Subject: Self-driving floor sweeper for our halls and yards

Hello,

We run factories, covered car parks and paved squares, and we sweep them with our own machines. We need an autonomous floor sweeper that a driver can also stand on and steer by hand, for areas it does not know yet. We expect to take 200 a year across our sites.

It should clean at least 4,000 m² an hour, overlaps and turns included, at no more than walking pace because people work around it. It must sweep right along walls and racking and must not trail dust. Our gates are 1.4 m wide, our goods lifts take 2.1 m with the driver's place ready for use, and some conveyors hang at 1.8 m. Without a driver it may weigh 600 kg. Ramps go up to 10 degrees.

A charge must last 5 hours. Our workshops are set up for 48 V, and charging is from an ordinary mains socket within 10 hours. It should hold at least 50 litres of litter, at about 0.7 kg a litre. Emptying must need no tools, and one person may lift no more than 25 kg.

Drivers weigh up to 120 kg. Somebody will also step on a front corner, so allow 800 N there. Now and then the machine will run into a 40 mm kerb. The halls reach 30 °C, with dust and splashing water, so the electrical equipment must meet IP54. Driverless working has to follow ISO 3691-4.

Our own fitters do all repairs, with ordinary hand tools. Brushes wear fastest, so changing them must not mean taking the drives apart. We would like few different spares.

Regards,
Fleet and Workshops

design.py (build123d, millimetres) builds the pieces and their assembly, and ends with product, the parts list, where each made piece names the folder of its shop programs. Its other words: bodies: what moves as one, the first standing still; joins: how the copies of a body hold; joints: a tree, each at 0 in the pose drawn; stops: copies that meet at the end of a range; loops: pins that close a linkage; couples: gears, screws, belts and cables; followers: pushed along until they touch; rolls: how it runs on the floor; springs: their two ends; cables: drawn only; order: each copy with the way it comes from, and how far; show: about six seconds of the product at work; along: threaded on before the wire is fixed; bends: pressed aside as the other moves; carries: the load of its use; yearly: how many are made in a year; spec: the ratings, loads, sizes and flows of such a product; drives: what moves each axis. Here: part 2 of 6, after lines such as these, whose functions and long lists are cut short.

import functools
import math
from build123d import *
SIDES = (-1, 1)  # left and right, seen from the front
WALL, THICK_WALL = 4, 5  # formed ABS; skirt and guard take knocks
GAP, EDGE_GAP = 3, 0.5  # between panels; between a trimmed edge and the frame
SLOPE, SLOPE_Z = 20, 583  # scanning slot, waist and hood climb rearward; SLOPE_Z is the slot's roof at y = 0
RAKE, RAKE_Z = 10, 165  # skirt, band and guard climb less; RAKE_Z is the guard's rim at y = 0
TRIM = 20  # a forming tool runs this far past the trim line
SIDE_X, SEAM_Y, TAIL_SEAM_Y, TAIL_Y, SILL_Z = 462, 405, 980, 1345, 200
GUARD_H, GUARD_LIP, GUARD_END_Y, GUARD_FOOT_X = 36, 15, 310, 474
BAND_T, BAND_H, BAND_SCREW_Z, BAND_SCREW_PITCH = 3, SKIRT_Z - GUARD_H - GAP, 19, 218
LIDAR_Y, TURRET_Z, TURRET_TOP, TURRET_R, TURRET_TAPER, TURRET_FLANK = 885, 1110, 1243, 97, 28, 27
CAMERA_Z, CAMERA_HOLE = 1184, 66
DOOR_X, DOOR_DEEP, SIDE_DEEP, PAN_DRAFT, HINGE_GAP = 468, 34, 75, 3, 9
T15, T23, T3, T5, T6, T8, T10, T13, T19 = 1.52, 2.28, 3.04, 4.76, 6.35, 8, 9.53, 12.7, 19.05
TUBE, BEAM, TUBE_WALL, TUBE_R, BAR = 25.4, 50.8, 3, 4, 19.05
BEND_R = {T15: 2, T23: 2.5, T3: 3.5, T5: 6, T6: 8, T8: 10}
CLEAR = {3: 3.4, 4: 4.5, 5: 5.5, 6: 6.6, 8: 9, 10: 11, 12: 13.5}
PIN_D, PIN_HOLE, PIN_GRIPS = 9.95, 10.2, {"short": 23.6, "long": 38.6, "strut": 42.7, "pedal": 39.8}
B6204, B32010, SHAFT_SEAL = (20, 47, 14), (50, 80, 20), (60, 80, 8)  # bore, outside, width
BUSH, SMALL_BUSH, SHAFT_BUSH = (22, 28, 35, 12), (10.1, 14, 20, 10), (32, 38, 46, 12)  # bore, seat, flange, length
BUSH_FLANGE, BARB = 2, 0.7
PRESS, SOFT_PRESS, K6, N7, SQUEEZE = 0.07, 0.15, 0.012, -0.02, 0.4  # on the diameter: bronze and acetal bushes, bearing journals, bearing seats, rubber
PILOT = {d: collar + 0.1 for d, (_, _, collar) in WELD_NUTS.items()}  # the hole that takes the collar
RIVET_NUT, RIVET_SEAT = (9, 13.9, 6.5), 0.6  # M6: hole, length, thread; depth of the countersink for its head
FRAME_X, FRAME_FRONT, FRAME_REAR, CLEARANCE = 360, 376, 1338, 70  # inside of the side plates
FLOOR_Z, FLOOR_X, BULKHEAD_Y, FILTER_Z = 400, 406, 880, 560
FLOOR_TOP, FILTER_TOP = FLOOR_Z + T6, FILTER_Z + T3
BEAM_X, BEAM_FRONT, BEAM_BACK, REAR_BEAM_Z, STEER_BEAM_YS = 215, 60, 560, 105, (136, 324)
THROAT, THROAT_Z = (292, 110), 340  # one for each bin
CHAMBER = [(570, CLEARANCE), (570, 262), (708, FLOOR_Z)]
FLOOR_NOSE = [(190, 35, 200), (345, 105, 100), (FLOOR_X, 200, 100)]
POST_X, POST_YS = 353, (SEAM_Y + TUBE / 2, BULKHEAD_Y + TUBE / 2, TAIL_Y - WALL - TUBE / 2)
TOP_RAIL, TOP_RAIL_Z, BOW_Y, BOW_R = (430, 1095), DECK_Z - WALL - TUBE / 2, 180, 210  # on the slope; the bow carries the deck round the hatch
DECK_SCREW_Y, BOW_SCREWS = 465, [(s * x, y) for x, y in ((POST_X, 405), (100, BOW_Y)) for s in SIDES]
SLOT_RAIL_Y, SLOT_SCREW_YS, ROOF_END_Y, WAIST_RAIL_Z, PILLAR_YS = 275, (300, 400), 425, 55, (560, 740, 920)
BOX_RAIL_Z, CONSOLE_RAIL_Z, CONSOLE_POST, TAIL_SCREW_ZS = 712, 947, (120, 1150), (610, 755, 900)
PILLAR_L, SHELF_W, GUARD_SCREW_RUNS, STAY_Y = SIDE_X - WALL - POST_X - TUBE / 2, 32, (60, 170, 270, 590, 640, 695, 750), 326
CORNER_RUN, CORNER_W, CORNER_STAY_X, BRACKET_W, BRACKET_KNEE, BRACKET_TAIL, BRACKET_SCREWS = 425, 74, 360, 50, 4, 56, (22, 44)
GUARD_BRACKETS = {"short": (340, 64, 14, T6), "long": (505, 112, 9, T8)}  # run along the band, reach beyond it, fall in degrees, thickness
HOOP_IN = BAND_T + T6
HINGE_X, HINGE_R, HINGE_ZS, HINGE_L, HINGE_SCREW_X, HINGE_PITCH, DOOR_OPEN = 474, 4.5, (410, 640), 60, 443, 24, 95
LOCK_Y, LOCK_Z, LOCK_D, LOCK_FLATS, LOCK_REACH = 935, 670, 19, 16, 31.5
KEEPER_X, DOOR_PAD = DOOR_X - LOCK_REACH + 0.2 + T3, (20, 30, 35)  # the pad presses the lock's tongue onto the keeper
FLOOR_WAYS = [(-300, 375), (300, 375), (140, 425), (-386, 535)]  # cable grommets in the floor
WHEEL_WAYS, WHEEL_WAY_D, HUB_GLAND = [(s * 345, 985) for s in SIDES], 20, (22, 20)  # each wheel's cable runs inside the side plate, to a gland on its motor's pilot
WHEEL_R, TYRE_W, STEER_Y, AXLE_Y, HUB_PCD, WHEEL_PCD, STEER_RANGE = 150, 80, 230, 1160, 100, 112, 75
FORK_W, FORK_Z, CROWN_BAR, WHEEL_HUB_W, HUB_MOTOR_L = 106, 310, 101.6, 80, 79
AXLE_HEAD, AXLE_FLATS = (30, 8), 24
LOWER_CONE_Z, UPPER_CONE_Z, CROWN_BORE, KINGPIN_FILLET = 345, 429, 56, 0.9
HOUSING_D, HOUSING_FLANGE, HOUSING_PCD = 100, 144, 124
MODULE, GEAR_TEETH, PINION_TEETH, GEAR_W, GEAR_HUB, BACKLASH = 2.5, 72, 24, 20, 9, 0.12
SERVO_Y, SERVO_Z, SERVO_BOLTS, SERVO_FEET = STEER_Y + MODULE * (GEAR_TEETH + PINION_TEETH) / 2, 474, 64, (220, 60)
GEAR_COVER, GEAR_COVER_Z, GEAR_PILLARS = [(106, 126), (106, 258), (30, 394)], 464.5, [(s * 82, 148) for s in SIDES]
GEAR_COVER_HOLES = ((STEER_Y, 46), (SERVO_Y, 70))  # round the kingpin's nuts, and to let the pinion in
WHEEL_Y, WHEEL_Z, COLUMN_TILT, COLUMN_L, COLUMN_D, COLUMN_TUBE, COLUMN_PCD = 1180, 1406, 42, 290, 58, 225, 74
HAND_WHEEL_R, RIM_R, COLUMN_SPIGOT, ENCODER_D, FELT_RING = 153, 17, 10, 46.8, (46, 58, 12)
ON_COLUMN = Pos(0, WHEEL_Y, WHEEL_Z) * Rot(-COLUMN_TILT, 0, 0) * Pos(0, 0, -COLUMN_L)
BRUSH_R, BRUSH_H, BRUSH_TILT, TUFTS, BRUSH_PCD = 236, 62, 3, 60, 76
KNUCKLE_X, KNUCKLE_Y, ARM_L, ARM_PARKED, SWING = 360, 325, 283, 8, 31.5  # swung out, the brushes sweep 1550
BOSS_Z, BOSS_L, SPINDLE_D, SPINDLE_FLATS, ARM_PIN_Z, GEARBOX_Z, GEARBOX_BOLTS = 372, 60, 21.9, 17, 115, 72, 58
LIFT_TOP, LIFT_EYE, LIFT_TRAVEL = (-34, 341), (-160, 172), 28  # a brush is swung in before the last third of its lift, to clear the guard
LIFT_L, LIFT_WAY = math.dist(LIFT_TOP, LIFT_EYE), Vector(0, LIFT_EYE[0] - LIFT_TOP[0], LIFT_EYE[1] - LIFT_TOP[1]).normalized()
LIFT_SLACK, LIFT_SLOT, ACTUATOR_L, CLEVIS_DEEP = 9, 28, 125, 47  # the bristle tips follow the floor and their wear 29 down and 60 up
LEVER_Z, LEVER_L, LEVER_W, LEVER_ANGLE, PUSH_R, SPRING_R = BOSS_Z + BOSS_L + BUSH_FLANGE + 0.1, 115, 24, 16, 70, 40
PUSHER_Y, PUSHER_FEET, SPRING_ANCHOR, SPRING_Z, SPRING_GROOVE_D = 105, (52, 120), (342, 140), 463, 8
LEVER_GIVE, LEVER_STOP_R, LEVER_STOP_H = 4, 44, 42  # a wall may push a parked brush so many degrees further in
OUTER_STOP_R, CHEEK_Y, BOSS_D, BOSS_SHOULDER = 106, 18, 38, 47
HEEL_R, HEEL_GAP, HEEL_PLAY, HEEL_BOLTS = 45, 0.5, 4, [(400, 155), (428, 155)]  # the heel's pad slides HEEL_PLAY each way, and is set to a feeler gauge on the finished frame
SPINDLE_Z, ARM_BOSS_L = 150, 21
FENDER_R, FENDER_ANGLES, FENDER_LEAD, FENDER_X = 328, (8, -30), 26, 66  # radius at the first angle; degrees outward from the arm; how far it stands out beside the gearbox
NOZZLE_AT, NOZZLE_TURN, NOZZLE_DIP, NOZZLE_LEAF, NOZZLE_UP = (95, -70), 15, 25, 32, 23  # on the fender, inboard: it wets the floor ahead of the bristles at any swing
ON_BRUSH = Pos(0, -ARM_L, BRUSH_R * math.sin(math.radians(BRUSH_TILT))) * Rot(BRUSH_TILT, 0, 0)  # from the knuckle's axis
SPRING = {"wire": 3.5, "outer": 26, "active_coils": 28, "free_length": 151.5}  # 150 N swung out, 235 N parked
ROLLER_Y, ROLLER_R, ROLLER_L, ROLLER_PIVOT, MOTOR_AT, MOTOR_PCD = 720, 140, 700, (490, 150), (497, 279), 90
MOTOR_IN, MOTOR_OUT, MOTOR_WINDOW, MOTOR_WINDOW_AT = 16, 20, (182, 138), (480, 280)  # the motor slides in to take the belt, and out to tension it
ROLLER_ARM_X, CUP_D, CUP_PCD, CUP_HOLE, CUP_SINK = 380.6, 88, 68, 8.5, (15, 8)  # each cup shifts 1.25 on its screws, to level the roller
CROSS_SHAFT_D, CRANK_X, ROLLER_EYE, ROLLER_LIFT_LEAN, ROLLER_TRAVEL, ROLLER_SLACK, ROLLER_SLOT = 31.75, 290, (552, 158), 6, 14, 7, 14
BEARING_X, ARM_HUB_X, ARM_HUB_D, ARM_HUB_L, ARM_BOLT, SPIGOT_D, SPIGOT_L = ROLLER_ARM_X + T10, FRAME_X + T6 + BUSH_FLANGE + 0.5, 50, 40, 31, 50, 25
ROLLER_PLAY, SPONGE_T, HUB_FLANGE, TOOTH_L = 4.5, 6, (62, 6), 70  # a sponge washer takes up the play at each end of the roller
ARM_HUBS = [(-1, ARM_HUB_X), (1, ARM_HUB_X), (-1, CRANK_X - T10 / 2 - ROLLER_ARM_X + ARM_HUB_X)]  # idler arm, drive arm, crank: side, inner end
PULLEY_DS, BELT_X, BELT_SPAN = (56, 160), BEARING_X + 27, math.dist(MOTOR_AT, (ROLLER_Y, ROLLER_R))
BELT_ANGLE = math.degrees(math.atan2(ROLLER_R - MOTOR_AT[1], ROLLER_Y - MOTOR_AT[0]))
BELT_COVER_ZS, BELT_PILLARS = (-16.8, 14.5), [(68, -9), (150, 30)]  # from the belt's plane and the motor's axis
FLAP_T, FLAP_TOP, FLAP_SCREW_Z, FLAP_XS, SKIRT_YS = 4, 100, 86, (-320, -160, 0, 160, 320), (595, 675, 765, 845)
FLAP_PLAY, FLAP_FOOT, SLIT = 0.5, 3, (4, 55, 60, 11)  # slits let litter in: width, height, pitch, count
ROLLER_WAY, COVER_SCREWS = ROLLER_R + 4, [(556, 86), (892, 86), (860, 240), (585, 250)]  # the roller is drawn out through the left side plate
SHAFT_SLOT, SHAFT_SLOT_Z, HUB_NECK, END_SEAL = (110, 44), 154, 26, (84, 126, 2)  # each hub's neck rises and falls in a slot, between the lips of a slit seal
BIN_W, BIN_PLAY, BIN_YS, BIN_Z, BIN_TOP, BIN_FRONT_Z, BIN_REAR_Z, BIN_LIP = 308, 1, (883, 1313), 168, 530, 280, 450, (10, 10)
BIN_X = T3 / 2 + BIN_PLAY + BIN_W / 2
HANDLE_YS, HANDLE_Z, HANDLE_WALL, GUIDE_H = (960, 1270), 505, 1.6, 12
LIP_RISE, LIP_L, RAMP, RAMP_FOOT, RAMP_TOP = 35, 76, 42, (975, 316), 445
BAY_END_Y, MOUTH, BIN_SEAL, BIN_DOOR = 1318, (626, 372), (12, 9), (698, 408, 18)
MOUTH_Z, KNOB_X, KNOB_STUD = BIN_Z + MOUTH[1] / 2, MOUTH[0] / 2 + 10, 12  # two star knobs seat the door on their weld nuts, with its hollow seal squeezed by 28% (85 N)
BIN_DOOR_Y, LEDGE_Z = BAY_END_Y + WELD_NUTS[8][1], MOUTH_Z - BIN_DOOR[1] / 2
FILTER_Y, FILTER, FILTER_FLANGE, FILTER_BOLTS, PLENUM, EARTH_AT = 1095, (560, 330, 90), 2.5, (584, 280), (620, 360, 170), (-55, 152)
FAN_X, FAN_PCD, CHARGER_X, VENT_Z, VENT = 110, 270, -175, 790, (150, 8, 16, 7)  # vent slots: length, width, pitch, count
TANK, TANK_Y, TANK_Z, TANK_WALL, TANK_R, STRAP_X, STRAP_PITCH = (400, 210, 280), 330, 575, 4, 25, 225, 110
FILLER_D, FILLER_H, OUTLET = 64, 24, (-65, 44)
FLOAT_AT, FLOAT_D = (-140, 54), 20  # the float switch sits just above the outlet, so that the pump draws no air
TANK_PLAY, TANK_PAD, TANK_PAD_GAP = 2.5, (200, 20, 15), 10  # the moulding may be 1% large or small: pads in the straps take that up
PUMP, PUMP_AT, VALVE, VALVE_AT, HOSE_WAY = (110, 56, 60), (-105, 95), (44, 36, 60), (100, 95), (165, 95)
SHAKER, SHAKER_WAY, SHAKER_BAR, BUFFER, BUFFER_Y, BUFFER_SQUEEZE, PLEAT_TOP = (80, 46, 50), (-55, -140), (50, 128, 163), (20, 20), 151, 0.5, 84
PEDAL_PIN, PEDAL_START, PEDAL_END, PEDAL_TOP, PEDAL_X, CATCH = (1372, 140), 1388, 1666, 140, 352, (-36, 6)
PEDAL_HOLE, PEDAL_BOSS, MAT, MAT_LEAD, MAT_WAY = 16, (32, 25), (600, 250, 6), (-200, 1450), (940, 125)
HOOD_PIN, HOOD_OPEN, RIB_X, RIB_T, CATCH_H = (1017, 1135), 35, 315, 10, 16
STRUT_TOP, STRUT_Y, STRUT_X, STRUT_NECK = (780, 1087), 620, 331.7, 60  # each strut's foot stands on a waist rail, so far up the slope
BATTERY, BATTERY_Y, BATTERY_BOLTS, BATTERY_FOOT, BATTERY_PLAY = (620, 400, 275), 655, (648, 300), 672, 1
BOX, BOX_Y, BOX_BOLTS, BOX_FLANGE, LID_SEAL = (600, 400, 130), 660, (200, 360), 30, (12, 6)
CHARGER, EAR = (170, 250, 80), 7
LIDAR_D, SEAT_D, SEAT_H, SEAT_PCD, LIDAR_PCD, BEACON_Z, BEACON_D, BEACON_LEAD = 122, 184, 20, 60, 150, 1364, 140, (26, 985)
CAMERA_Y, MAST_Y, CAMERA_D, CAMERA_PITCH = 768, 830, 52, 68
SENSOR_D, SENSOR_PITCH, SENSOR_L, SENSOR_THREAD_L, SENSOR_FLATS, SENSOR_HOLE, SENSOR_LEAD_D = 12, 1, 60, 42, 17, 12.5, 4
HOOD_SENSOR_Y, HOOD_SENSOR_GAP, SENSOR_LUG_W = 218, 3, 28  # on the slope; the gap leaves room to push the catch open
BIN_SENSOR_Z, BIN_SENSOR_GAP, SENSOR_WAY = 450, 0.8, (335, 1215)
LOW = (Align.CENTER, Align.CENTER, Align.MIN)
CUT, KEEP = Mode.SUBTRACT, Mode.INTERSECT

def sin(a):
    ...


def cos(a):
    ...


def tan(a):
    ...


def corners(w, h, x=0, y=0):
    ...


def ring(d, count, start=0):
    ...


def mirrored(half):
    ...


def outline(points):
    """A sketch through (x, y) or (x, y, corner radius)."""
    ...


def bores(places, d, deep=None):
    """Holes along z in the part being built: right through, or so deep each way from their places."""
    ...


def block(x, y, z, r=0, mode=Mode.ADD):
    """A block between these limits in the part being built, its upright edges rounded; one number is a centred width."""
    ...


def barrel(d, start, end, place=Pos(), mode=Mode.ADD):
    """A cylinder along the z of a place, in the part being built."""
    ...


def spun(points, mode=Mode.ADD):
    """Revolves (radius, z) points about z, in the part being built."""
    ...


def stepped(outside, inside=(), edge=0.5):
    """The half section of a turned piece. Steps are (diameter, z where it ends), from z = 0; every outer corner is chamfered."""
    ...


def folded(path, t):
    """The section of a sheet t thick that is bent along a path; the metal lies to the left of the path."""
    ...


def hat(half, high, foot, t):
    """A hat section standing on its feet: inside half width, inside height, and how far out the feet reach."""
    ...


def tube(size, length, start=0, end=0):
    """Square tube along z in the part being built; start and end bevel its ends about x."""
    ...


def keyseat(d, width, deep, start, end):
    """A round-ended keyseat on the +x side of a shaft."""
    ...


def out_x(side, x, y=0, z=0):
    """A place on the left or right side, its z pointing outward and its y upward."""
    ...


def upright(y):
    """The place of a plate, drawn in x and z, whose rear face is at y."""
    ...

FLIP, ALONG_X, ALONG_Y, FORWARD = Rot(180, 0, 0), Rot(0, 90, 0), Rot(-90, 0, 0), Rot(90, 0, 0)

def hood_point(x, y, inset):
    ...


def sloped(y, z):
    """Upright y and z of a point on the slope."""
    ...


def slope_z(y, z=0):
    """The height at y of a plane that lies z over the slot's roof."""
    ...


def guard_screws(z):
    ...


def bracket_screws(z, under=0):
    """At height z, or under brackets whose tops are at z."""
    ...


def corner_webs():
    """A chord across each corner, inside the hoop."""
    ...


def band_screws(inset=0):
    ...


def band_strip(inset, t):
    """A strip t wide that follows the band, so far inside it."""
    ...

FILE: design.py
# ---------------------------------------------------------------- Welded frame
def make_side_plate():
    low = CLEARANCE
    with BuildPart() as plate:
        with BuildSketch():
            add(outline([(FRAME_FRONT, low, 40), (FRAME_REAR + 8, low, 20), (PEDAL_PIN[0] + 24, 120, 20),
                         (PEDAL_PIN[0] + 24, 185, 20), (FRAME_REAR, 185, 6), (FRAME_REAR, FILTER_Z), (BULKHEAD_Y - T5, FILTER_Z), (BULKHEAD_Y - T5, FLOOR_Z), (FRAME_FRONT, FLOOR_Z)]))
            with Locations(MOTOR_WINDOW_AT):
                SlotOverall(*MOTOR_WINDOW, mode=CUT)  # the roller motor swings in here
            with Locations((ROLLER_Y, ROLLER_R / 2)):
                SlotCenterToCenter(ROLLER_R, 2 * ROLLER_WAY, rotation=90, mode=CUT)
        extrude(amount=T6)
        bores([ROLLER_PIVOT], SHAFT_BUSH[1])
        bores([MAT_WAY], 26)
        bores(HEEL_BOLTS, CLEAR[8])
        bores([(AXLE_Y, WHEEL_R)], 40.3)
        bores([(AXLE_Y + y, WHEEL_R + z) for y, z in ring(HUB_PCD, 4, 45)], CLEAR[10])
        bores(COVER_SCREWS, 6)
        bores([PEDAL_PIN], PEDAL_HOLE)
        bores([(PEDAL_PIN[0] + CATCH[0], PEDAL_PIN[1] + CATCH[1])], PILOT[12])
    return plate.part


def pusher_screws():
    return [p for s in SIDES for p in corners(*PUSHER_FEET, s * (KNUCKLE_X - PUSH_R), PUSHER_Y + 85)]


def eared(size, at):
    """Where the two screws of a unit with a mounting ear at each end go."""
    return [(at[0] + s * (size[0] / 2 + EAR), at[1]) for s in SIDES]


def make_floor_plate():
    with BuildPart() as plate:
        extrude(outline(mirrored([*FLOOR_NOSE, (FLOOR_X, BULKHEAD_Y - T5)])), amount=T6)
        bores([(0, STEER_Y)], HOUSING_D + 0.3)
        bores([(x, STEER_Y + y) for x, y in ring(HOUSING_PCD, 6)], CLEAR[8])
        bores([(s * KNUCKLE_X, KNUCKLE_Y) for s in SIDES], BOSS_D + 0.4)
        bores(pusher_screws() + corners(*SERVO_FEET, 0, SERVO_Y), 6)
        bores(corners(*BATTERY_BOLTS, 0, BATTERY_Y), PILOT[8])
        bores(eared(PUMP, PUMP_AT) + eared(VALVE, VALVE_AT), 4)
        bores([*FLOOR_WAYS, HOSE_WAY], 26)
    return plate.part


def make_battery_stop():
    with BuildPart() as stop:
        extrude(outline(mirrored([(50, 0), (50, 25, 8)])), amount=T6)
    return stop.part


def make_bulkhead():
    with BuildPart() as plate:
        block(2 * FRAME_X, (CLEARANCE, FILTER_Z), (0, T5))
        with BuildSketch(), Locations(*[(s * BIN_X, THROAT_Z) for s in SIDES]):
            RectangleRounded(*THROAT, 15)
        extrude(amount=T5, mode=CUT)
        bores([(x, FLAP_SCREW_Z) for x in FLAP_XS], PILOT[6])
    return plate.part


def make_chamber_wall():
    with BuildPart() as wall:
        extrude(Plane.YZ * folded(CHAMBER[::-1], T3), amount=FRAME_X, both=True)
        bores([upright(CHAMBER[0][0]) * Pos(x, FLAP_SCREW_Z) for x in FLAP_XS], PILOT[6], 10)
    return wall.part


def make_filter_deck():
    with BuildPart() as plate:
        block(2 * (FRAME_X + T6), (BULKHEAD_Y - T5, TAIL_Y - WALL), (0, T3))
        block(FILTER[0] + 2, (FILTER_Y - FILTER[1] / 2 - 1, FILTER_Y + FILTER[1] / 2 + 1), (0, T3), 2, CUT)  # the filter goes in from the bin's bay
        bores(corners(*FILTER_BOLTS, 0, FILTER_Y), PILOT[5])
        bores([*WHEEL_WAYS, SENSOR_WAY], WHEEL_WAY_D)
    return plate.part


def make_throat_lip():
    """Reaches over a bin's front wall, between its sides."""
    y, sill = BULKHEAD_Y, THROAT_Z - THROAT[1] / 2
    with BuildPart() as lip:
        extrude(Plane.YZ * folded([(y + LIP_L * cos(LIP_RISE), sill + LIP_L * sin(LIP_RISE)), (y, sill), (y, sill - 20)], T15), amount=BIN_W / 2 - 5, both=True)
    return lip.part


def make_bay_floor():
    with BuildPart() as plate:
        block(2 * FRAME_X, (BULKHEAD_Y, BAY_END_Y - T3), (0, T23))
        bores(WHEEL_WAYS, WHEEL_WAY_D)
    return plate.part


def make_bay_frame():
    """Closes the bay round the bins' mouth; the door stands on its ledge."""
    with BuildPart() as frame:
        extrude(Plane.YZ * folded([(TAIL_Y, LEDGE_Z), (BAY_END_Y, LEDGE_Z), (BAY_END_Y, FILTER_Z)], T3), amount=BIN_DOOR[0] / 2 - 1, both=True)
        block(2 * FRAME_X, (BAY_END_Y - T3, BAY_END_Y), (BIN_Z - 8, FILTER_Z))
        with BuildSketch(Plane(upright(BAY_END_Y))), Locations((0, MOUTH_Z)):
            RectangleRounded(*MOUTH, 2)
        extrude(amount=T3, mode=CUT)
        bores([upright(BAY_END_Y) * Pos(s * KNOB_X, MOUTH_Z) for s in SIDES], PILOT[8], 10)
        bores([upright(BAY_END_Y) * Pos(KNOB_X, BIN_SENSOR_Z)], SENSOR_HOLE, 10)
    return frame.part


def make_bin_guide():
    """It dips where a spanner goes onto the hub motor's bolts."""
    ends, dip = (BULKHEAD_Y + 20, BAY_END_Y - T3 - 6), mirrored([(70, GUIDE_H), (55, 4)])
    with BuildPart() as guide:
        extrude(outline([(ends[0], GUIDE_H, 3), (ends[0], 0), (ends[1], 0), (ends[1], GUIDE_H, 8), *[(AXLE_Y + y, z) for y, z in dip]]), amount=T3)
    return guide.part


def rivet_seats(places):
    """Holes for rivet nuts in one wall of the tube being built, countersunk so that the heads lie flush."""
    bores(places, RIVET_NUT[0], TUBE_WALL + 2)
    r = RIVET_NUT[0] / 2
    with Locations(*places), Locations(Pos(), FLIP):
        Cone(r + RIVET_SEAT, r - RIVET_SEAT, 2 * RIVET_SEAT, align=LOW, mode=CUT)


def plain_tube(size, length, start=0, end=0):
    with BuildPart() as piece:
        tube(size, length, start, end)
    return piece.part


def make_cross_beam():
    return plain_tube(BEAM, 2 * FRAME_X)


def make_long_beam():
    return plain_tube(BEAM, BEAM_BACK - BEAM_FRONT)


def make_steering_beam():
    return plain_tube(BEAM, 2 * BEAM_X - BEAM)


def make_front_post():
    return plain_tube(TUBE, slope_z(POST_YS[0], TOP_RAIL_Z - TUBE / 2) - FLOOR_TOP, end=SLOPE)


def make_middle_post():
    return plain_tube(TUBE, slope_z(POST_YS[1], TOP_RAIL_Z - TUBE / 2) - FILTER_TOP, end=SLOPE)


def make_rear_post():
    with BuildPart() as post:
        tube(TUBE, CONSOLE_RAIL_Z + TUBE / 2 - FILTER_TOP)
        rivet_seats([Pos(0, TUBE / 2, z - FILTER_TOP) * ALONG_Y for z in TAIL_SCREW_ZS])
    return post.part


def make_top_rail():
    with BuildPart() as rail:
        tube(TUBE, TOP_RAIL[1] - TOP_RAIL[0])
        rivet_seats([Pos(0, -TUBE / 2, DECK_SCREW_Y - TOP_RAIL[0]) * ALONG_Y])
    return rail.part


def make_deck_bow():
    """Joins the top rails round the nose; its top is on z = 0."""
    with BuildPart() as bow:
        with BuildLine(Plane.XY.offset(-TUBE / 2)):
            FilletPolyline((-POST_X, TOP_RAIL[0]), (-POST_X, BOW_Y), (POST_X, BOW_Y), (POST_X, TOP_RAIL[0]), radius=BOW_R)
        with BuildSketch(Plane(upright(TOP_RAIL[0]))), Locations((-POST_X, -TUBE / 2)):
            RectangleRounded(TUBE, TUBE, TUBE_R)
            RectangleRounded(TUBE - 2 * TUBE_WALL, TUBE - 2 * TUBE_WALL, TUBE_R - TUBE_WALL, mode=CUT)
        sweep()
        rivet_seats(BOW_SCREWS)
    return bow.part


def make_sensor_lug():
    """Reaches from the back of the deck bow into the hatch."""
    half = SENSOR_LUG_W / 2
    with BuildPart() as plate:
        extrude(outline(mirrored([(half, BOW_Y + TUBE / 2 - HOOD_SENSOR_Y), (half, half, 8)])), amount=T3)
        bores([(0, 0)], SENSOR_HOLE)
    return plate.part


def slope_y(y, z):
    """How far up the slope a line z over the slot's roof passes the upright plane at y."""
    return y / cos(SLOPE) + z * tan(SLOPE)


def make_slot_rail():
    with BuildPart() as rail:
        tube(TUBE, slope_y(SEAM_Y, -THICK_WALL - TUBE / 2) - SLOT_RAIL_Y, end=-SLOPE)
        rivet_seats([Pos(0, -TUBE / 2, y - SLOT_RAIL_Y) * ALONG_Y for y in SLOT_SCREW_YS])
    return rail.part


def make_waist_rail():
    with BuildPart() as rail:
        tube(TUBE, (POST_YS[1] - POST_YS[0] - TUBE) / cos(SLOPE), -SLOPE, -SLOPE)
        bores([Pos(0, 0, STRUT_Y - slope_y(SEAM_Y + TUBE, WAIST_RAIL_Z)) * ALONG_X], PIN_HOLE)
    return rail.part


def make_box_rail():
    return plain_tube(TUBE, POST_YS[1] - POST_YS[0] - TUBE)


def make_console_rail():
    return plain_tube(TUBE, POST_YS[2] - POST_YS[1] - TUBE)


def make_cross_rail():
    return plain_tube(TUBE, 2 * POST_X - TUBE)


def make_box_bearer():
    with BuildPart() as rail:
        tube(TUBE, 2 * POST_X - TUBE)
        rivet_seats([Pos(-TUBE / 2, 0, POST_X - TUBE / 2 + s * BOX_BOLTS[0] / 2) * ALONG_X for s in SIDES])
    return rail.part


def make_console_post():
    return plain_tube(TUBE, TURRET_Z - T5 - CONSOLE_RAIL_Z - TUBE / 2)


def make_turret_plate():
    with BuildPart() as plate:
        extrude(outline(mirrored([(90, MAST_Y - 20, 20), (200, BULKHEAD_Y, 20), (336, BULKHEAD_Y, 5), (336, HOOD_PIN[0] + 30, 20), (150, CONSOLE_POST[1] + 25, 20)])), amount=T5)
        bores([(0, LIDAR_Y + 70)], 70)
    return plate.part


def make_mast():
    foot = ON_COLUMN.position
    knee, end = (foot.Y + (foot.Z - z) / tan(COLUMN_TILT) for z in (TURRET_TOP - WALL, TURRET_Z + T5 * cos(COLUMN_TILT)))
    with BuildPart() as mast:
        extrude(Plane.YZ * folded([(end, TURRET_Z + T5 * cos(COLUMN_TILT)), (knee, TURRET_TOP - WALL), (MAST_Y, TURRET_TOP - WALL), (MAST_Y, TURRET_Z)], T5), amount=60, both=True)
        bores([(x, LIDAR_Y + y, TURRET_TOP) for x, y in ring(SEAT_PCD, 3, -90)] + [ON_COLUMN * Pos(p) for p in ring(COLUMN_PCD, 4, 45)], PILOT[6], 12)
        bores([(0, LIDAR_Y, TURRET_TOP)], 30, 12)
        bores([ON_COLUMN], COLUMN_D + 0.4, 12)
        bores([upright(MAST_Y) * Pos(s * CAMERA_PITCH / 2, CAMERA_Z) for s in SIDES], 4, 12)
        bores([upright(MAST_Y) * Pos(0, CAMERA_Z)], 16, 12)
    return mast.part


def make_hinge_post():
    with BuildPart() as plate:
        extrude(outline([(POST_X - TUBE / 2, FLOOR_TOP), (FLOOR_X, FLOOR_TOP), (FLOOR_X, 375, 5), (451, 375, 5), (451, 658, 5), (POST_X - TUBE / 2, 658, 5)]), amount=T6)
        bores([(HINGE_SCREW_X, z + s * HINGE_PITCH / 2) for z in HINGE_ZS for s in SIDES], CLEAR[4])
        bores([(400, 530)], 50)
    return plate.part


def make_door_keeper():
    with BuildPart() as keeper:
        extrude(folded([(POST_X - TUBE / 2, BULKHEAD_Y - T3), (KEEPER_X, BULKHEAD_Y - T3), (KEEPER_X, LOCK_Y - 22)], T3), amount=20, both=True)
    return keeper.part


def make_hinge_backing():
    with BuildPart() as backing:
        block(HINGE_L, 14, (0, T23), 3)
        bores([(s * HINGE_PITCH / 2, 0) for s in SIDES], CLEAR[4])
    return backing.part


def make_hoop():
    with BuildPart() as hoop:
        extrude(band_strip(BAND_T, T6), amount=BAND_H, dir=(0, 0, 1))
        bores(band_screws(), 6, 10)
    return hoop.part


def make_hoop_shelf():
    with BuildPart() as shelf:
        extrude(band_strip(HOOP_IN, SHELF_W - HOOP_IN), amount=T6, dir=(0, 0, 1))
        extrude(corner_webs(), amount=T6, dir=(0, 0, 1))
        bores(guard_screws(0) + bracket_screws(0), 6)
    return shelf.part


def raked(y, z):
    """Upright y and z of a point on the rake."""
    return y * cos(RAKE) - z * sin(RAKE), RAKE_Z + y * sin(RAKE) + z * cos(RAKE)


def make_outrigger():
    with BuildPart() as plate:
        extrude(outline([raked(-90, GUARD_H + T6), raked(-62, GUARD_H + T6), (BEAM_FRONT + 55, FLOOR_Z - BEAM), (BEAM_FRONT, FLOOR_Z - BEAM), (BEAM_FRONT, FLOOR_Z - 5), raked(-90, GUARD_H + BAND_H - 4)]), amount=T6)
    return plate.part


def make_hoop_stay():
    foot = RAKE_Z + STAY_Y * tan(RAKE) + (GUARD_H + T6) / cos(RAKE)
    with BuildPart() as plate:
        extrude(outline([(437, foot), (454, foot), (454, foot + 60, 20), (FLOOR_X + 14, FLOOR_TOP), (FLOOR_X, FLOOR_TOP), (FLOOR_X, FLOOR_Z), (388, FLOOR_Z), (388, FLOOR_Z - 15), (437, foot + 55, 20)]), amount=T6)
    return plate.part


def make_corner_stay():
    with BuildPart() as plate:
        extrude(outline([raked(-12, GUARD_H + T6), raked(50, GUARD_H + T6), (205, FLOOR_Z), (140, FLOOR_Z)]), amount=T6)
    return plate.part


def guard_bracket(kind):
    """Lies under the guard and is screwed through it to the shelf."""
    _, reach, fall, t = GUARD_BRACKETS[kind]
    with BuildPart() as bracket:
        extrude(Plane.XZ * folded([(reach, -(reach + BRACKET_KNEE) * tan(fall)), (-BRACKET_KNEE, 0), (-BRACKET_TAIL, 0)], t), amount=BRACKET_W / 2, both=True)
        bores([(-inset, 0) for inset in BRACKET_SCREWS], CLEAR[6])
    return bracket.part


def make_short_guard_bracket():
    return guard_bracket("short")


def make_long_guard_bracket():
    return guard_bracket("long")


def lug(high):
    with BuildPart() as plate:
        extrude(outline([(-14, -high), (14, -high), (14, 14, 13), (-14, 14, 13)]), amount=T6)
        bores([(0, 0)], PIN_HOLE)
    return plate.part


def make_hood_lug():
    return lug(HOOD_PIN[1] - TURRET_Z)


def make_lift_lug():
    return lug(FLOOR_Z - ROLLER_EYE[1] - LIFT_L * cos(ROLLER_LIFT_LEAN))


def pillar(length):
    with BuildPart() as bar:
        barrel(BAR, 0, length)
        bores([(0, 0, length)], 6, 16)
    return bar.part


def make_shell_pillar():
    return pillar(PILLAR_L)


def make_tank_pillar():
    return pillar(TANK_Z - T3 - FLOOR_TOP)


def make_cowl_pillar():
    return pillar(TURRET_TOP - WALL - TURRET_Z)


def make_gear_guard_pillar():
    return pillar(GEAR_COVER_Z - WALL - FLOOR_TOP)


def make_lever_stop():
    with BuildPart() as bar:
        barrel(BAR, 0, LEVER_STOP_H)
    return bar.part


def turned(outside, inside=(), edge=0.5):
    with BuildPart() as piece:
        spun(stepped(outside, inside, edge))
    return piece.part


def make_knuckle_boss():
    """Its shoulder squares it on the floor plate for welding."""
    return turned([(BOSS_D, FLOOR_TOP - BOSS_Z), (BOSS_SHOULDER, BOSS_L)], [(BUSH[1], BOSS_L)])


def make_pedal_boss():
    return turned([PEDAL_BOSS], [(PEDAL_HOLE, PEDAL_BOSS[1])])


def spring_post(high):
    return turned([(12.7, high - 2), (SPRING_GROOVE_D, high + 2), (12.7, high + 5)])


def make_spring_anchor():
    return spring_post(SPRING_Z - FLOOR_TOP)


def make_spring_peg():
    return spring_post(SPRING_Z - LEVER_Z - T13)


# ---------------------------------------------------------------- Pins and bushes
def pin(kind):
    """Headed, with a groove for an E-clip DIN 6799 8; the head is 3 thick."""
    grip = 3 + PIN_GRIPS[kind]
    return turned([(15, 3), (PIN_D, grip), (8, grip + 1.1), (PIN_D, grip + 3.5)])


def make_short_pin():
    return pin("short")


def make_long_pin():
    return pin("long")


def make_strut_pin():
    return pin("strut")


def make_pedal_pin():
    """Its groove is for an E-clip DIN 6799 12."""
    grip, d = 3 + PIN_GRIPS["pedal"], PEDAL_HOLE - 0.1
    return turned([(21, 3), (d, grip), (12, grip + 1.4), (d, grip + 4.5)])


def bush(bore, seat, flange, length, press=PRESS):
    return turned([(flange, BUSH_FLANGE), (seat + press, length)], [(bore, length)], 0.4)


def make_bush():
    return bush(*BUSH)


def make_small_bush():
    return bush(*SMALL_BUSH)


def make_shaft_bush():
    return bush(*SHAFT_BUSH, SOFT_PRESS)


# ---------------------------------------------------------------- Steering
def make_fork_crown():
    with BuildPart() as plate:
        block(FORK_W + 2 * T10 + 16, CROWN_BAR, (0, T19))
        bores([(0, 0)], CROWN_BORE)
    return plate.part


def make_fork_leg():
    with BuildPart() as plate:
        extrude(outline(mirrored([(24, -26, 20), (45, FORK_Z - WHEEL_R)])), amount=T10)
        bores([(0, 0)], 20.2)
    return plate.part


def make_kingpin():
    lower, upper = LOWER_CONE_Z - FORK_Z, UPPER_CONE_Z - FORK_Z
    top = upper + GEAR_HUB + GEAR_W
    with BuildPart() as shaft:
        spun(stepped([(CROWN_BORE - 0.2, T19), (SHAFT_SEAL[0], lower), (B32010[0] + K6, upper - 1), (25, top - 1), (17.5, top + 3), (20, top + 26)]))
        fillet(shaft.edges().filter_by(GeomType.CIRCLE).filter_by_position(Axis.Z, lower - 0.1, lower + 0.1).sort_by(SortBy.RADIUS)[0], KINGPIN_FILLET)
        keyseat(25, 8, 4, upper + 3, upper + 23)  # DIN 6885 8 x 7
    return shaft.part


def make_steering_housing():
    foot, top, (_, od, wide) = LOWER_CONE_Z - 10, UPPER_CONE_Z + SHAFT_SEAL[2], B32010
    with BuildPart() as housing:
        spun(stepped([(HOUSING_D, FLOOR_TOP - foot), (HOUSING_FLANGE, FLOOR_TOP + 12 - foot), (HOUSING_D, top - foot)],
                     [(od + N7, 10 + wide), (od - 8, UPPER_CONE_Z - wide - foot), (od + N7, top - foot)], 0.8))
        bores(ring(HOUSING_PCD, 6), CLEAR[8])
    return housing.part


def gear_outline(teeth):
    """Involute spur teeth of 20 degrees, one of them on the x axis."""
    pitch = MODULE * teeth / 2
    base, root, tip = pitch * cos(20), pitch - 1.25 * MODULE, pitch + MODULE
    unroll = lambda r: math.degrees(math.sqrt(max((r / base) ** 2 - 1, 0)) - math.acos(min(base / r, 1)))
    half = lambda r: 90 / teeth - math.degrees(BACKLASH / 2 / pitch) + unroll(pitch) - unroll(r)
    at = lambda r, a: Vector(r * cos(a), r * sin(a))
    radii, edges = [root + (tip - root) * k / 6 for k in range(7)], []
    for a in (360 * k / teeth for k in range(teeth)):
        rising, falling = [at(r, a - half(r)) for r in radii], [at(r, a + half(r)) for r in radii[::-1]]
        edges += [Edge.make_spline(rising), Edge.make_three_point_arc(rising[-1], at(tip, a), falling[0]), Edge.make_spline(falling),
                  Edge.make_three_point_arc(falling[-1], at(root, a + 180 / teeth), at(root, a + 360 / teeth - half(root)))]
    return Face(Wire(edges))


def make_steering_gear():
    top = GEAR_HUB + GEAR_W
    with BuildPart() as gear:
        extrude(Pos(0, 0, GEAR_HUB) * gear_outline(GEAR_TEETH), amount=GEAR_W)
        spun([(0, 0), (SHAFT_SEAL[0] / 2 - 0.5, 0), (SHAFT_SEAL[0] / 2, 0.5), (SHAFT_SEAL[0] / 2, GEAR_HUB), (0, GEAR_HUB)])
        spun([(0, 0), (13, 0), (12.5, 0.5), (12.5, top - 0.5), (13, top), (0, top)], CUT)
        block((0, 15.8), 8, (0, top), mode=CUT)
    return gear.part


def make_steering_pinion():
    with BuildPart() as gear:
        extrude(gear_outline(PINION_TEETH), amount=GEAR_W)
        spun([(0, 0), (10, 0), (9.5, 0.5), (9.5, GEAR_W - 0.5), (10, GEAR_W), (0, GEAR_W)], CUT)
        block((0, 12.3), 6, (0, GEAR_W), mode=CUT)
    return gear.part


def make_servo_bracket():
    with BuildPart() as bracket:
        extrude(Plane.XZ * hat(85, SERVO_Z - T5 - FLOOR_TOP, 126, T5), amount=45, both=True)
        bores([(0, 0)], 45.3)
        bores(corners(SERVO_BOLTS, SERVO_BOLTS), CLEAR[6])
        bores(corners(*SERVO_FEET), CLEAR[6])
    return bracket.part


def gear_cover_body(inset=0):
    with BuildPart() as cover:
        with BuildSketch(Plane.XY.offset(FLOOR_TOP - TRIM)) as foot:
            add(outline(mirrored(GEAR_COVER)))
            offset(amount=TRIM * tan(PAN_DRAFT) - inset, kind=Kind.INTERSECTION)
            fillet(foot.vertices(), 20 - inset)
        extrude(amount=GEAR_COVER_Z - FLOOR_TOP + TRIM - inset, taper=PAN_DRAFT)
        fillet(cover.edges().group_by(Axis.Z)[-1], 8 - inset)
    return cover.part

def make_gear_guard():
    with BuildPart() as cover:
        add(gear_cover_body())
        split(bisect_by=Plane.XY.offset(FLOOR_TOP + EDGE_GAP))
        add(gear_cover_body(WALL), mode=CUT)
        for y, d in GEAR_COVER_HOLES:
            bores([(0, y)], d)
        bores(GEAR_PILLARS, 7)
    return cover.part


def make_front_axle():
    d, high = AXLE_HEAD
    grip = high + FORK_W + 2 * T10
    with BuildPart() as axle:
        spun(stepped([AXLE_HEAD, (19.98, grip - 2), (13, grip + 2), (16, grip + 24)]))
        with PolarLocations((AXLE_FLATS + d) / 2, 2):  # flats for the spanner that holds it against the lock nut
            Box(d, d, high, align=LOW, mode=CUT)
    return axle.part


def make_axle_spacer():
    return turned([(27, (FORK_W - WHEEL_HUB_W) / 2)], [(20.2, (FORK_W - WHEEL_HUB_W) / 2)])


def make_bearing_spacer():
    return turned([(27, WHEEL_HUB_W - 2 * B6204[2])], [(20.2, WHEEL_HUB_W - 2 * B6204[2])])


def make_column_tube():
    _, od, wide = B6204
    top = COLUMN_TUBE + COLUMN_SPIGOT
    with BuildPart() as column:
        spun(stepped([(COLUMN_D, COLUMN_SPIGOT), (88, COLUMN_SPIGOT + 8), (COLUMN_D, top)], [(od + N7, 16 + wide), (41, top - wide), (od + N7, top)]))
        bores([out_x(1, 26, 0, COLUMN_SPIGOT / 2)], 4, 5)
        bores(ring(COLUMN_PCD, 4, 45), CLEAR[6])
    return column.part


def make_column_shaft():
    collar = COLUMN_TUBE + COLUMN_SPIGOT - 11
    with BuildPart() as shaft:
        spun(stepped([(20 + K6, 3.7), (19, 5), (20 + K6, 5 + B6204[2]), (TUBE, collar - B6204[2]), (20 + K6, collar), (19, collar + 1.3), (20 + K6, collar + 10),
                      (16, collar + 39), (9.4, collar + 42.5), (12, collar + 58)]))
        keyseat(16, 5, 3, collar + 14, collar + 34)  # DIN 6885 5 x 5
    return shaft.part


# ---------------------------------------------------------------- Side brush arms
def make_knuckle_spindle():
    shoulder, seat = BOSS_Z - BUSH_FLANGE - 0.2 - SPINDLE_Z, LEVER_Z - SPINDLE_Z
    with BuildPart() as spindle:
        spun(stepped([(TUBE, shoulder), (SPINDLE_D, seat + T13 - 0.5)]))
        with Locations((0, 0, seat)), PolarLocations((SPINDLE_FLATS + TUBE) / 2, 4):  # a square for the lever
            Box(TUBE, TUBE, T13, align=LOW, mode=CUT)
        bores([(0, 0, seat + T13 - 0.5)], 6, 16)
    return spindle.part


def make_knuckle_cheek():
    y, z = LIFT_TOP
    with BuildPart() as plate:
        extrude(outline([(CHEEK_Y, ARM_PIN_Z - 16, 15), (CHEEK_Y, z + 22, 6), (y - 14, z + 14, 12), (y - 14, z - 14, 12), (-CHEEK_Y, z - 17, 6), (-CHEEK_Y, ARM_PIN_Z - 16, 15)]), amount=T6)
        bores([(0, ARM_PIN_Z), LIFT_TOP], PIN_HOLE)
    return plate.part


def make_knuckle_heel():
    """Stands just clear of its pad at any swing, and backs the spindle's foot."""
    with BuildPart() as heel:
        with BuildSketch() as plan:
            Circle(HEEL_R)
            with Locations((0, CHEEK_Y + HEEL_R)):
                Rectangle(2 * HEEL_R, 2 * HEEL_R, mode=KEEP)
            fillet(plan.vertices().group_by(Axis.Y)[0], 5)
        extrude(amount=T10)
    return heel.part


def make_heel_pad():
    y, z = HEEL_BOLTS[-1]
    with BuildPart() as plate:
        block((KNUCKLE_Y + HEEL_R + HEEL_GAP, y + 18), (z - 16, z + 16), (0, T6), 3)
        with BuildSketch(), Locations(*HEEL_BOLTS):
            SlotCenterToCenter(2 * HEEL_PLAY, CLEAR[8])
        extrude(amount=T6, mode=CUT)
    return plate.part


def float_slot(eye, down, length):
    """The slot that an actuator's pin runs in, from the eye downward, in the plate being built."""
    with BuildSketch() as slot:
        SlotCenterPoint(Vector(eye) + Vector(down) * length / 2, eye, PIN_HOLE)
    extrude(slot.sketch, amount=T10, dir=(0, 0, 1), mode=CUT)


def make_brush_arm():
    y, z = LIFT_EYE
    heel, toe = (tuple((ON_BRUSH * Pos(0, v, GEARBOX_Z)).position)[1:] for v in (115, 46))
    with BuildPart() as plate:
        extrude(outline([(20, ARM_PIN_Z - 20, 19), (20, ARM_PIN_Z + 20, 19), (y + 16, ARM_PIN_Z + 20, 6), (y + 16, z + 15, 14), (y - 8, z + 15, 14), (toe[0], toe[1] + 28, 10), toe, heel]), amount=T10)
        bores([(0, ARM_PIN_Z)], 25.2)
        float_slot(LIFT_EYE, (LIFT_WAY.Y, LIFT_WAY.Z), LIFT_SLOT)
    return plate.part


def make_arm_boss():
    return turned([(25, ARM_BOSS_L)], [(SMALL_BUSH[1], ARM_BOSS_L)])


def make_gearbox_plate():
    """Outward is +x; the left one is turned over."""
    start, end = FENDER_ANGLES
    spiral = lambda a, less=0: Vector(0, ARM_L) + Vector(sin(a), -cos(a)) * (FENDER_R * math.exp(math.radians(start - a) * tan(FENDER_LEAD)) - less)
    with BuildPart() as plate:
        with BuildSketch() as plan:
            with BuildLine():
                edge = ThreePointArc(spiral(end), spiral((start + end) / 2), spiral(start))
                flank = TangentArc(edge @ 1, (FENDER_X, 10), tangent=edge % 1)
                FilletPolyline(flank @ 1, (16, 115), (-16, 115), (-42, 45), (-42, -5), spiral(end, 24), edge @ 0, radius=8)
            make_face()
            fillet([plan.vertices().sort_by_distance(p)[0] for p in (edge @ 0, flank @ 1)], 8)
        extrude(amount=T5, dir=(0, 0, 1))
        bores([(0, 0)], 36.3)
        bores(corners(GEARBOX_BOLTS, GEARBOX_BOLTS), CLEAR[6])
    return plate.part


def nozzle_seat():
    """On the front of the bracket's leaf, z pointing back along the hose."""
    return Rot(NOZZLE_DIP, 0, 0) * Pos(0, 0, NOZZLE_UP) * ALONG_Y


def make_nozzle_bracket():
    with BuildPart() as bracket:
        extrude(Plane.YZ * folded([(-NOZZLE_LEAF * sin(NOZZLE_DIP), NOZZLE_LEAF * cos(NOZZLE_DIP)), (0, 0), (NOZZLE_LEAF, 0)], T5), amount=10, both=True)
        bores([nozzle_seat()], 6, 10)
    return bracket.part


def make_brush_hub():
    with BuildPart() as hub:
        spun(stepped([(34, 20), (98, 30)], [(16, 30)]))
        block((0, 10.3), 5, (0, 30), mode=CUT)
        bores(ring(BRUSH_PCD, 3), 8)
    return hub.part


def make_swing_lever():
    with BuildPart() as lever:
        with BuildSketch():
            add(outline([(0, -LEVER_W / 2), (LEVER_L, -LEVER_W / 2, 5), (LEVER_L, LEVER_W / 2, 5), (0, LEVER_W / 2)]))
            Circle(23)
            with BuildSketch(mode=CUT):
                Circle(SPINDLE_D / 2 + 0.1)
                Rectangle(SPINDLE_FLATS + 0.15, SPINDLE_FLATS + 0.15, rotation=LEVER_ANGLE + ARM_PARKED, mode=KEEP)
        extrude(amount=T13)
    return lever.part


def spring_ends(side):
    """The hooks lie round the far sides of the anchor and of the peg on the lever."""
    a = Vector(side * SPRING_ANCHOR[0], SPRING_ANCHOR[1], SPRING_Z)
    b = Vector(side * (KNUCKLE_X - SPRING_R * cos(LEVER_ANGLE)), KNUCKLE_Y + SPRING_R * sin(LEVER_ANGLE), SPRING_Z)
    beyond = (b - a).normalized() * (SPRING_GROOVE_D + SPRING["wire"]) / 2
    return a - beyond, b + beyond


def make_swing_spring():  # the coils' envelope; a hook at each end lies in the groove of its post
    a, b = spring_ends(1)
    with BuildPart() as spring:
        barrel(SPRING["outer"], 0, (b - a).length)
        bores([(0, 0)], SPRING["outer"] - 2 * SPRING["wire"])
    return spring.part


# ---------------------------------------------------------------- Roller
def roller_arm(rest):
    y, z = ROLLER_PIVOT
    extrude(outline([(y - 38, z - 38, 36), *rest]), amount=T10)
    bores([ROLLER_PIVOT], ARM_HUB_D + 0.3)
    bores([(ROLLER_Y, ROLLER_R)], 42)
    bores([(ROLLER_Y + u, ROLLER_R + v) for u, v in ring(CUP_PCD, 3)], 6)


def motor_bolts():
    return ring(MOTOR_PCD, 4, 45)


def make_drive_arm():
    """It also closes the back of the belt guard."""
    y, z = MOTOR_AT
    with BuildPart() as arm:
        roller_arm([(y + 95, ROLLER_PIVOT[1] - 38, 60), (ROLLER_Y - 30, ROLLER_R - 92, 80), (ROLLER_Y + 92, ROLLER_R - 92, 90), (ROLLER_Y + 92, ROLLER_R + 62, 90), (y + 20, z + 72, 45), (y - 77, z + 72, 45), (y - 77, z - 30, 40)])
        with BuildSketch(), Locations(Pos(MOTOR_AT) * Rot(0, 0, BELT_ANGLE) * Pos((MOTOR_IN - MOTOR_OUT) / 2, 0)):  # slots along the line of the pulleys' centres
            SlotCenterToCenter(MOTOR_IN + MOTOR_OUT, 30)
            with Locations(*motor_bolts()):
                SlotCenterToCenter(MOTOR_IN + MOTOR_OUT, CLEAR[8] + 0.6)
        extrude(amount=T10, mode=CUT)
        bores(COVER_SCREWS[-1:], 14)  # lets this screw of the roller cover and its driver through
    return arm.part


def make_idler_arm():
    y, z = ROLLER_PIVOT
    with BuildPart() as arm:
        roller_arm([(ROLLER_Y + 47, ROLLER_R - 47, 45), (ROLLER_Y + 47, ROLLER_R + 47, 45), (y - 38, z + 38, 36)])
    return arm.part


def make_lift_crank():
    (y, z), (u, v) = ROLLER_PIVOT, ROLLER_EYE
    with BuildPart() as crank:
        extrude(outline([(y - 36, z - 36, 35), (y + 20, z - 36, 35), (u + 15, v - ROLLER_SLOT - 14, 14), (u + 15, v + 14, 14), (y + 40, v + 14, 10), (y + 16, z + 36, 30), (y - 36, z + 36, 35)]), amount=T10)
        bores([ROLLER_PIVOT], ARM_HUB_D + 0.3)
        float_slot(ROLLER_EYE, (sin(ROLLER_LIFT_LEAN), -cos(ROLLER_LIFT_LEAN)), ROLLER_SLOT)
    return crank.part


def make_arm_hub():
    with BuildPart() as hub:
        spun(stepped([(ARM_HUB_D, ARM_HUB_L)], [(CROSS_SHAFT_D + 0.05, ARM_HUB_L)], 1))
        bores([Pos(0, 0, ARM_BOLT) * ALONG_X], 8)
    return hub.part


def make_cross_shaft():
    half = ARM_HUB_X + ARM_HUB_L
    with BuildPart() as shaft:
        barrel(CROSS_SHAFT_D, 0, 2 * half)
        bores([Pos(0, 0, half + s * (x + ARM_BOLT)) * ALONG_X for s, x in ARM_HUBS], 8)
    return shaft.part


def make_bearing_cup():
    with BuildPart() as cup:
        spun(stepped([(CUP_D, B6204[2] + 3)], [(B6204[1] + N7, B6204[2]), (41, B6204[2] + 3)]))
        bores(ring(CUP_PCD, 3), CUP_HOLE)
        bores([(*p, B6204[2] + 3) for p in ring(CUP_PCD, 3)], *CUP_SINK)
    return cup.part


def roller_hub(journal):
    """Its spigot enters the roller's core; a cross pin makes the two drive teeth."""
    flange, shoulder = SPIGOT_L + ROLLER_PLAY, BEARING_X - ROLLER_L / 2 + SPIGOT_L
    spun(stepped([(SPIGOT_D - 0.2, flange), (HUB_FLANGE[0], flange + HUB_FLANGE[1]), (HUB_NECK, shoulder), (B6204[0] + K6, shoulder + journal)]))
    bores([Pos(0, 0, SPIGOT_L / 2) * ALONG_X], 8)
    bores([(0, 0, shoulder + journal)], 6, 16)
    return shoulder


def make_drive_hub():
    with BuildPart() as hub:
        shoulder = roller_hub(34.5)
        keyseat(B6204[0], 6, 3.5, shoulder + 17, shoulder + 33)  # DIN 6885 6 x 6
    return hub.part


def make_idler_hub():
    with BuildPart() as hub:
        roller_hub(B6204[2] - 0.5)
    return hub.part


def belt_cover_body(inset=0):
    rim, face = BELT_COVER_ZS
    lean = math.degrees(math.asin((PULLEY_DS[1] - PULLEY_DS[0]) / 2 / (BELT_SPAN + MOTOR_OUT)))
    with BuildPart() as cover:
        with BuildSketch(Plane.XY.offset(rim - TRIM)):
            with BuildLine():
                small = CenterArc((-MOTOR_OUT, 0), PULLEY_DS[0] / 2 + 15 - inset, 90 + lean, 180 - 2 * lean)
                large = CenterArc((BELT_SPAN, 0), PULLEY_DS[1] / 2 + 15 - inset, -90 - lean, 180 + 2 * lean)
                Line(small @ 1, large @ 0)
                Line(large @ 1, small @ 0)
            make_face()
        extrude(amount=face - rim + TRIM - inset, taper=PAN_DRAFT)
        fillet(cover.edges().group_by(Axis.Z)[-1], 8 - inset)
    return cover.part


def motor_shaft_slot():
    return Pos(-MOTOR_OUT / 2, 0) * SlotCenterToCenter(MOTOR_OUT, 32)


def make_belt_guard():
    slot = motor_shaft_slot()
    with BuildPart() as cover:
        add(belt_cover_body())
        split(bisect_by=Plane.XY.offset(BELT_COVER_ZS[0]))
        add(belt_cover_body(WALL), mode=CUT)
        extrude(slot, amount=BELT_COVER_ZS[1], mode=CUT)
        bores([(BELT_SPAN, 0)], 36)
        bores(BELT_PILLARS, 7)
    return cover.part


def make_belt_guard_pillar():
    return pillar(BELT_X + BELT_COVER_ZS[1] - WALL - BEARING_X)


def strip(span, heights, t, screws):
    with BuildPart() as piece:
        block(span, heights, (0, t), 3)
        bores([(u, FLAP_SCREW_Z) for u in screws], CLEAR[6])
    return piece.part


def make_roller_cover():
    with BuildPart() as cover:
        with BuildSketch():
            add(outline([(544, CLEARANCE, 5), (904, CLEARANCE, 5), (904, 220, 20), (810, 300, 20), (660, 300, 20), (572, 264, 10), (544, 190, 20)]))
            with Locations((ROLLER_Y, SHAFT_SLOT_Z)):
                SlotOverall(*SHAFT_SLOT, rotation=90, mode=CUT)
        extrude(amount=T15)
        bores(COVER_SCREWS, CLEAR[6])
        bores([(y, FLAP_SCREW_Z) for y in SKIRT_YS], PILOT[6])
    return cover.part


def make_end_seal():
    wide, high, t = END_SEAL
    top = SHAFT_SLOT_Z + SHAFT_SLOT[0] / 2
    with BuildPart() as seal:
        block(wide, (FLAP_TOP, FLAP_TOP + high), (0, t), 5)
        block(0.6, (FLAP_TOP, top), (0, t), mode=CUT)
        bores([(0, ROLLER_R)], HUB_NECK)
        bores([(0, top)], 4)  # stops the slit from tearing on
    return seal.part


def cross_flap_rim(slits=()):
    """It fits between the side plates, and under them it reaches out to the side flaps."""
    inner, outer, step = FRAME_X - FLAP_PLAY, FRAME_X + T6 + T15 - FLAP_PLAY, CLEARANCE - FLAP_PLAY
    return [*slits, *mirrored([(outer, FLAP_FOOT, 3), (outer, step, 1.5), (inner, step, 1.5), (inner, FLAP_TOP, 3)])]


def front_flap_rim():
    wide, high, pitch, count = SLIT
    return cross_flap_rim([p for k in range(count) for x in [(k - count // 2) * pitch]
                           for p in ((x - wide / 2, FLAP_FOOT), (x - wide / 2, FLAP_FOOT + high, 1.5), (x + wide / 2, FLAP_FOOT + high, 1.5), (x + wide / 2, FLAP_FOOT))])


def cross_flap(rim):
    with BuildPart() as flap:
        extrude(outline(rim), amount=FLAP_T)
        bores([(x, FLAP_SCREW_Z) for x in FLAP_XS], CLEAR[6])
    return flap.part


def make_front_flap():
    return cross_flap(front_flap_rim())


def make_rear_flap():
    return cross_flap(cross_flap_rim())


def make_cross_clamp():
    return strip(2 * FRAME_X - 40, (2 * FLAP_SCREW_Z - FLAP_TOP, FLAP_TOP), T23, FLAP_XS)


def make_side_flap():
    return strip((CHAMBER[0][0] - FLAP_T, BULKHEAD_Y + FLAP_T), (FLAP_FOOT, FLAP_TOP), FLAP_T, SKIRT_YS)


def make_side_clamp():
    return strip((CHAMBER[0][0], BULKHEAD_Y), (2 * FLAP_SCREW_Z - FLAP_TOP, FLAP_TOP), T3, SKIRT_YS)


# ---------------------------------------------------------------- Bin, filter box, tank and pedal
def make_bin_body():
    front, rear = BIN_YS
    section = [(front, BIN_FRONT_Z), (front, BIN_Z), (rear, BIN_Z), (rear, BIN_REAR_Z), (rear + BIN_LIP[0], BIN_REAR_Z + BIN_LIP[1])]  # it is tipped out over the lip
    with BuildPart() as body:
        extrude(Plane.YZ * folded(section, T15), amount=BIN_W / 2 - T15, both=True)
    return body.part


def make_bin_side():
    with BuildPart() as plate:
        extrude(outline([*[(y, BIN_Z, BEND_R[T15] + T15) for y in BIN_YS], *[(y, BIN_TOP, 20) for y in BIN_YS[::-1]]]), amount=T15)
    return plate.part


def make_bin_handle():
    with BuildPart() as bar:
        barrel(BAR, 0, BIN_W - 2 * T15)
        bores([(0, 0)], BAR - 2 * HANDLE_WALL)
    return bar.part


def make_bin_ramp():
    with BuildPart() as ramp:
        block(BIN_W - 2 * T15, (0, (RAMP_TOP - RAMP_FOOT[1]) / sin(RAMP)), (0, T15))
    return ramp.part


def make_bin_door():
    """A shallow tray; its rim points rearward and stiffens it against the seal."""
    w, h, rim = BIN_DOOR
    corner = BEND_R[T23] + T23 + 1
    with BuildPart() as panel:
        for plane, span, other in ((Plane.YZ, h, w), (Plane.XZ, w, h)):
            extrude(plane * folded([(-span / 2, rim), (-span / 2, 0), (span / 2, 0), (span / 2, rim)], T23), amount=other / 2 - corner, both=True)
        bores([(s * KNOB_X, 0) for s in SIDES], CLEAR[8])
    return panel.part


def gasket(w, h, wide, t):
    with BuildPart() as seal:
        block(w + 2 * wide, h + 2 * wide, (0, t), 6)
        block(w, h, (0, t), 15, CUT)
    return seal.part


def make_bin_seal():  # the hollow profile is drawn solid
    wide, high = BIN_SEAL
    w, h = (v - 8 for v in BIN_DOOR[:2])
    with BuildPart() as seal:
        block(w, h, (0, high), 8 + wide)
        block(w - 2 * wide, h - 2 * wide, (0, high), 8, CUT)
    return seal.part


def tray(size, flange=22):
    """An open box in the part being built: floor, four walls with open corners, and a flange on the front and rear walls."""
    w, d, h = size
    corner = BEND_R[T23] + T23 + 1
    extrude(Plane.YZ * folded([(-d / 2 - flange, h - T23), (-d / 2, h - T23), (-d / 2, 0), (d / 2, 0), (d / 2, h - T23), (d / 2 + flange, h - T23)], T23), amount=w / 2 - corner, both=True)
    extrude(Plane.XZ * folded([(-w / 2, h), (-w / 2, 0), (w / 2, 0), (w / 2, h)], T23), amount=d / 2 - corner, both=True)
    for s in SIDES:  # the corner seams and reliefs are welded shut; the beads are left out
        block(tuple(sorted((s * w / 2, s * (w / 2 - T23)))), d - 2 * T23 - 0.6, (corner + 1, h))
        block(w - 2 * T23 - 0.6, tuple(sorted((s * d / 2, s * (d / 2 - T23)))), (corner + 1, h - corner - 1))


def make_filter_cover():
    with BuildPart() as cover:
        tray(PLENUM)
        bores([(FAN_X, 0)], 110)
        bores([(FAN_X + x, y) for x, y in ring(FAN_PCD, 4, 45)], PILOT[5])
        bores(eared(CHARGER, (CHARGER_X, 0)), PILOT[4])
        bores([(0, s * BUFFER_Y) for s in SIDES], CLEAR[6])
        bores([(SHAKER_WAY[0], -SHAKER_WAY[1])], 26)
    return cover.part


def shaker_rise():
    """From the crests of the filter's pleats to the underside of the shaker bar's ends."""
    return FILTER_FLANGE + PLENUM[2] - T23 - BUFFER[1] + BUFFER_SQUEEZE - PLEAT_TOP


def make_shaker_bar():
    """Hangs from the filter cover on two rubber buffers, which press it across the pleats; it stays when the filter comes out."""
    (wide, half, end), high = SHAKER_BAR, shaker_rise()
    with BuildPart() as bar:
        extrude(Plane.XZ * folded([(-end, high), (-half, high), (-half, 0), (half, 0), (half, high), (end, high)], T3), amount=wide / 2, both=True)
        bores([(s * BUFFER_Y, 0) for s in SIDES], CLEAR[6])
        bores(eared(SHAKER, (0, 0)), 4)
    return bar.part


def tank_body(inset=0):
    w, d, h = TANK
    with BuildPart() as tank:
        block(w - 2 * inset, d - 2 * inset, (inset, h - inset))
        fillet(tank.edges(), TANK_R - inset)
        barrel(FILLER_D - 2 * inset, h / 2, h + FILLER_H - inset)
        fillet(tank.edges().filter_by(GeomType.CIRCLE).filter_by(lambda e: abs(e.radius - FILLER_D / 2 + inset) < 0.01).sort_by(Axis.Z)[0], 3 + inset)
        fillet(tank.edges().group_by(Axis.Z)[-1], 6 - inset)
    return tank.part


def make_water_tank():
    with BuildPart() as tank:
        add(tank_body())
        add(tank_body(TANK_WALL), mode=CUT)
        bores([(0, 0, TANK[2] + FILLER_H)], 45, 2 * TANK_WALL)
        bores([upright(-TANK[1] / 2) * Pos(OUTLET)], 12, 2 * TANK_WALL)
        bores([upright(-TANK[1] / 2) * Pos(FLOAT_AT)], FLOAT_D, 2 * TANK_WALL)
    return tank.part


def make_tank_shelf():
    half = TANK[1] / 2 + TANK_PLAY + T3
    with BuildPart() as shelf:
        extrude(Plane.YZ * folded([(-half, 34), (-half, 0), (half, 0), (half, 34)], T3), amount=STRAP_X + 13, both=True)
        bores(corners(2 * STRAP_X, STRAP_PITCH), CLEAR[6])
    return shelf.part


def make_tank_strap():
    with BuildPart() as strap:
        extrude(Plane.XZ * hat(TANK[0] / 2 + TANK_PAD_GAP, TANK[2] + TANK_PAD_GAP, STRAP_X + 12, T15), amount=12, both=True)
        bores([(s * STRAP_X, 0) for s in SIDES], CLEAR[6])
    return strap.part


def make_pedal_tread():
    with BuildPart() as tread:
        extrude(Plane.YZ * folded([(PEDAL_END, PEDAL_TOP - 32), (PEDAL_END, PEDAL_TOP), (PEDAL_START, PEDAL_TOP), (PEDAL_START, PEDAL_TOP - 32)], T3), amount=PEDAL_X, both=True)
        bores([MAT_LEAD], 9)
    return tread.part


def make_pedal_cheek():
    """About its pin. The heel bears on the rear beam when the pedal is down, the horn when it is up."""
    heel, horn = FRAME_REAR - PEDAL_PIN[0], REAR_BEAM_Z + BEAM / 2 - PEDAL_PIN[1]
    end, top = PEDAL_END - PEDAL_PIN[0], PEDAL_TOP - PEDAL_PIN[1]
    with BuildPart() as plate:
        extrude(outline([(heel, -55), (30, -55, 30), (end, top - 34, 8), (end, top, 5), (40, top, 12), (20, 50, 8), (horn, 50, 3), (horn, 16), (-18, 8, 8), (heel, -30)]), amount=T6)
        bores([(0, 0)], PEDAL_HOLE)
        bores([(CATCH[1], -CATCH[0])], 7.5)
    return plate.part


# ---------------------------------------------------------------- Hood fittings and sensor mounts
def make_hood_rib():
    y, z = HOOD_PIN
    top = [sloped(*tuple(hood_point(RIB_X + RIB_T, v, WALL + 0.02))[1:]) for v in (505, 780, 1060)]
    with BuildPart() as rib:
        with BuildSketch():
            with BuildLine():
                ThreePointArc(*top)
                FilletPolyline(top[2], (y - 75, z - 3), (y - 22, z - 3), (y - 10, z + 14), (y + 15, z + 14), (y + 15, z - 22), (y - 160, z - 22),
                               (STRUT_TOP[0] + 5, STRUT_TOP[1] - 20), (top[0][0] + 8, top[0][1] - 25), top[0], radius=8)
            make_face()
        extrude(amount=RIB_T, dir=(0, 0, 1))
        bores([HOOD_PIN, STRUT_TOP], PIN_HOLE)
    return rib.part
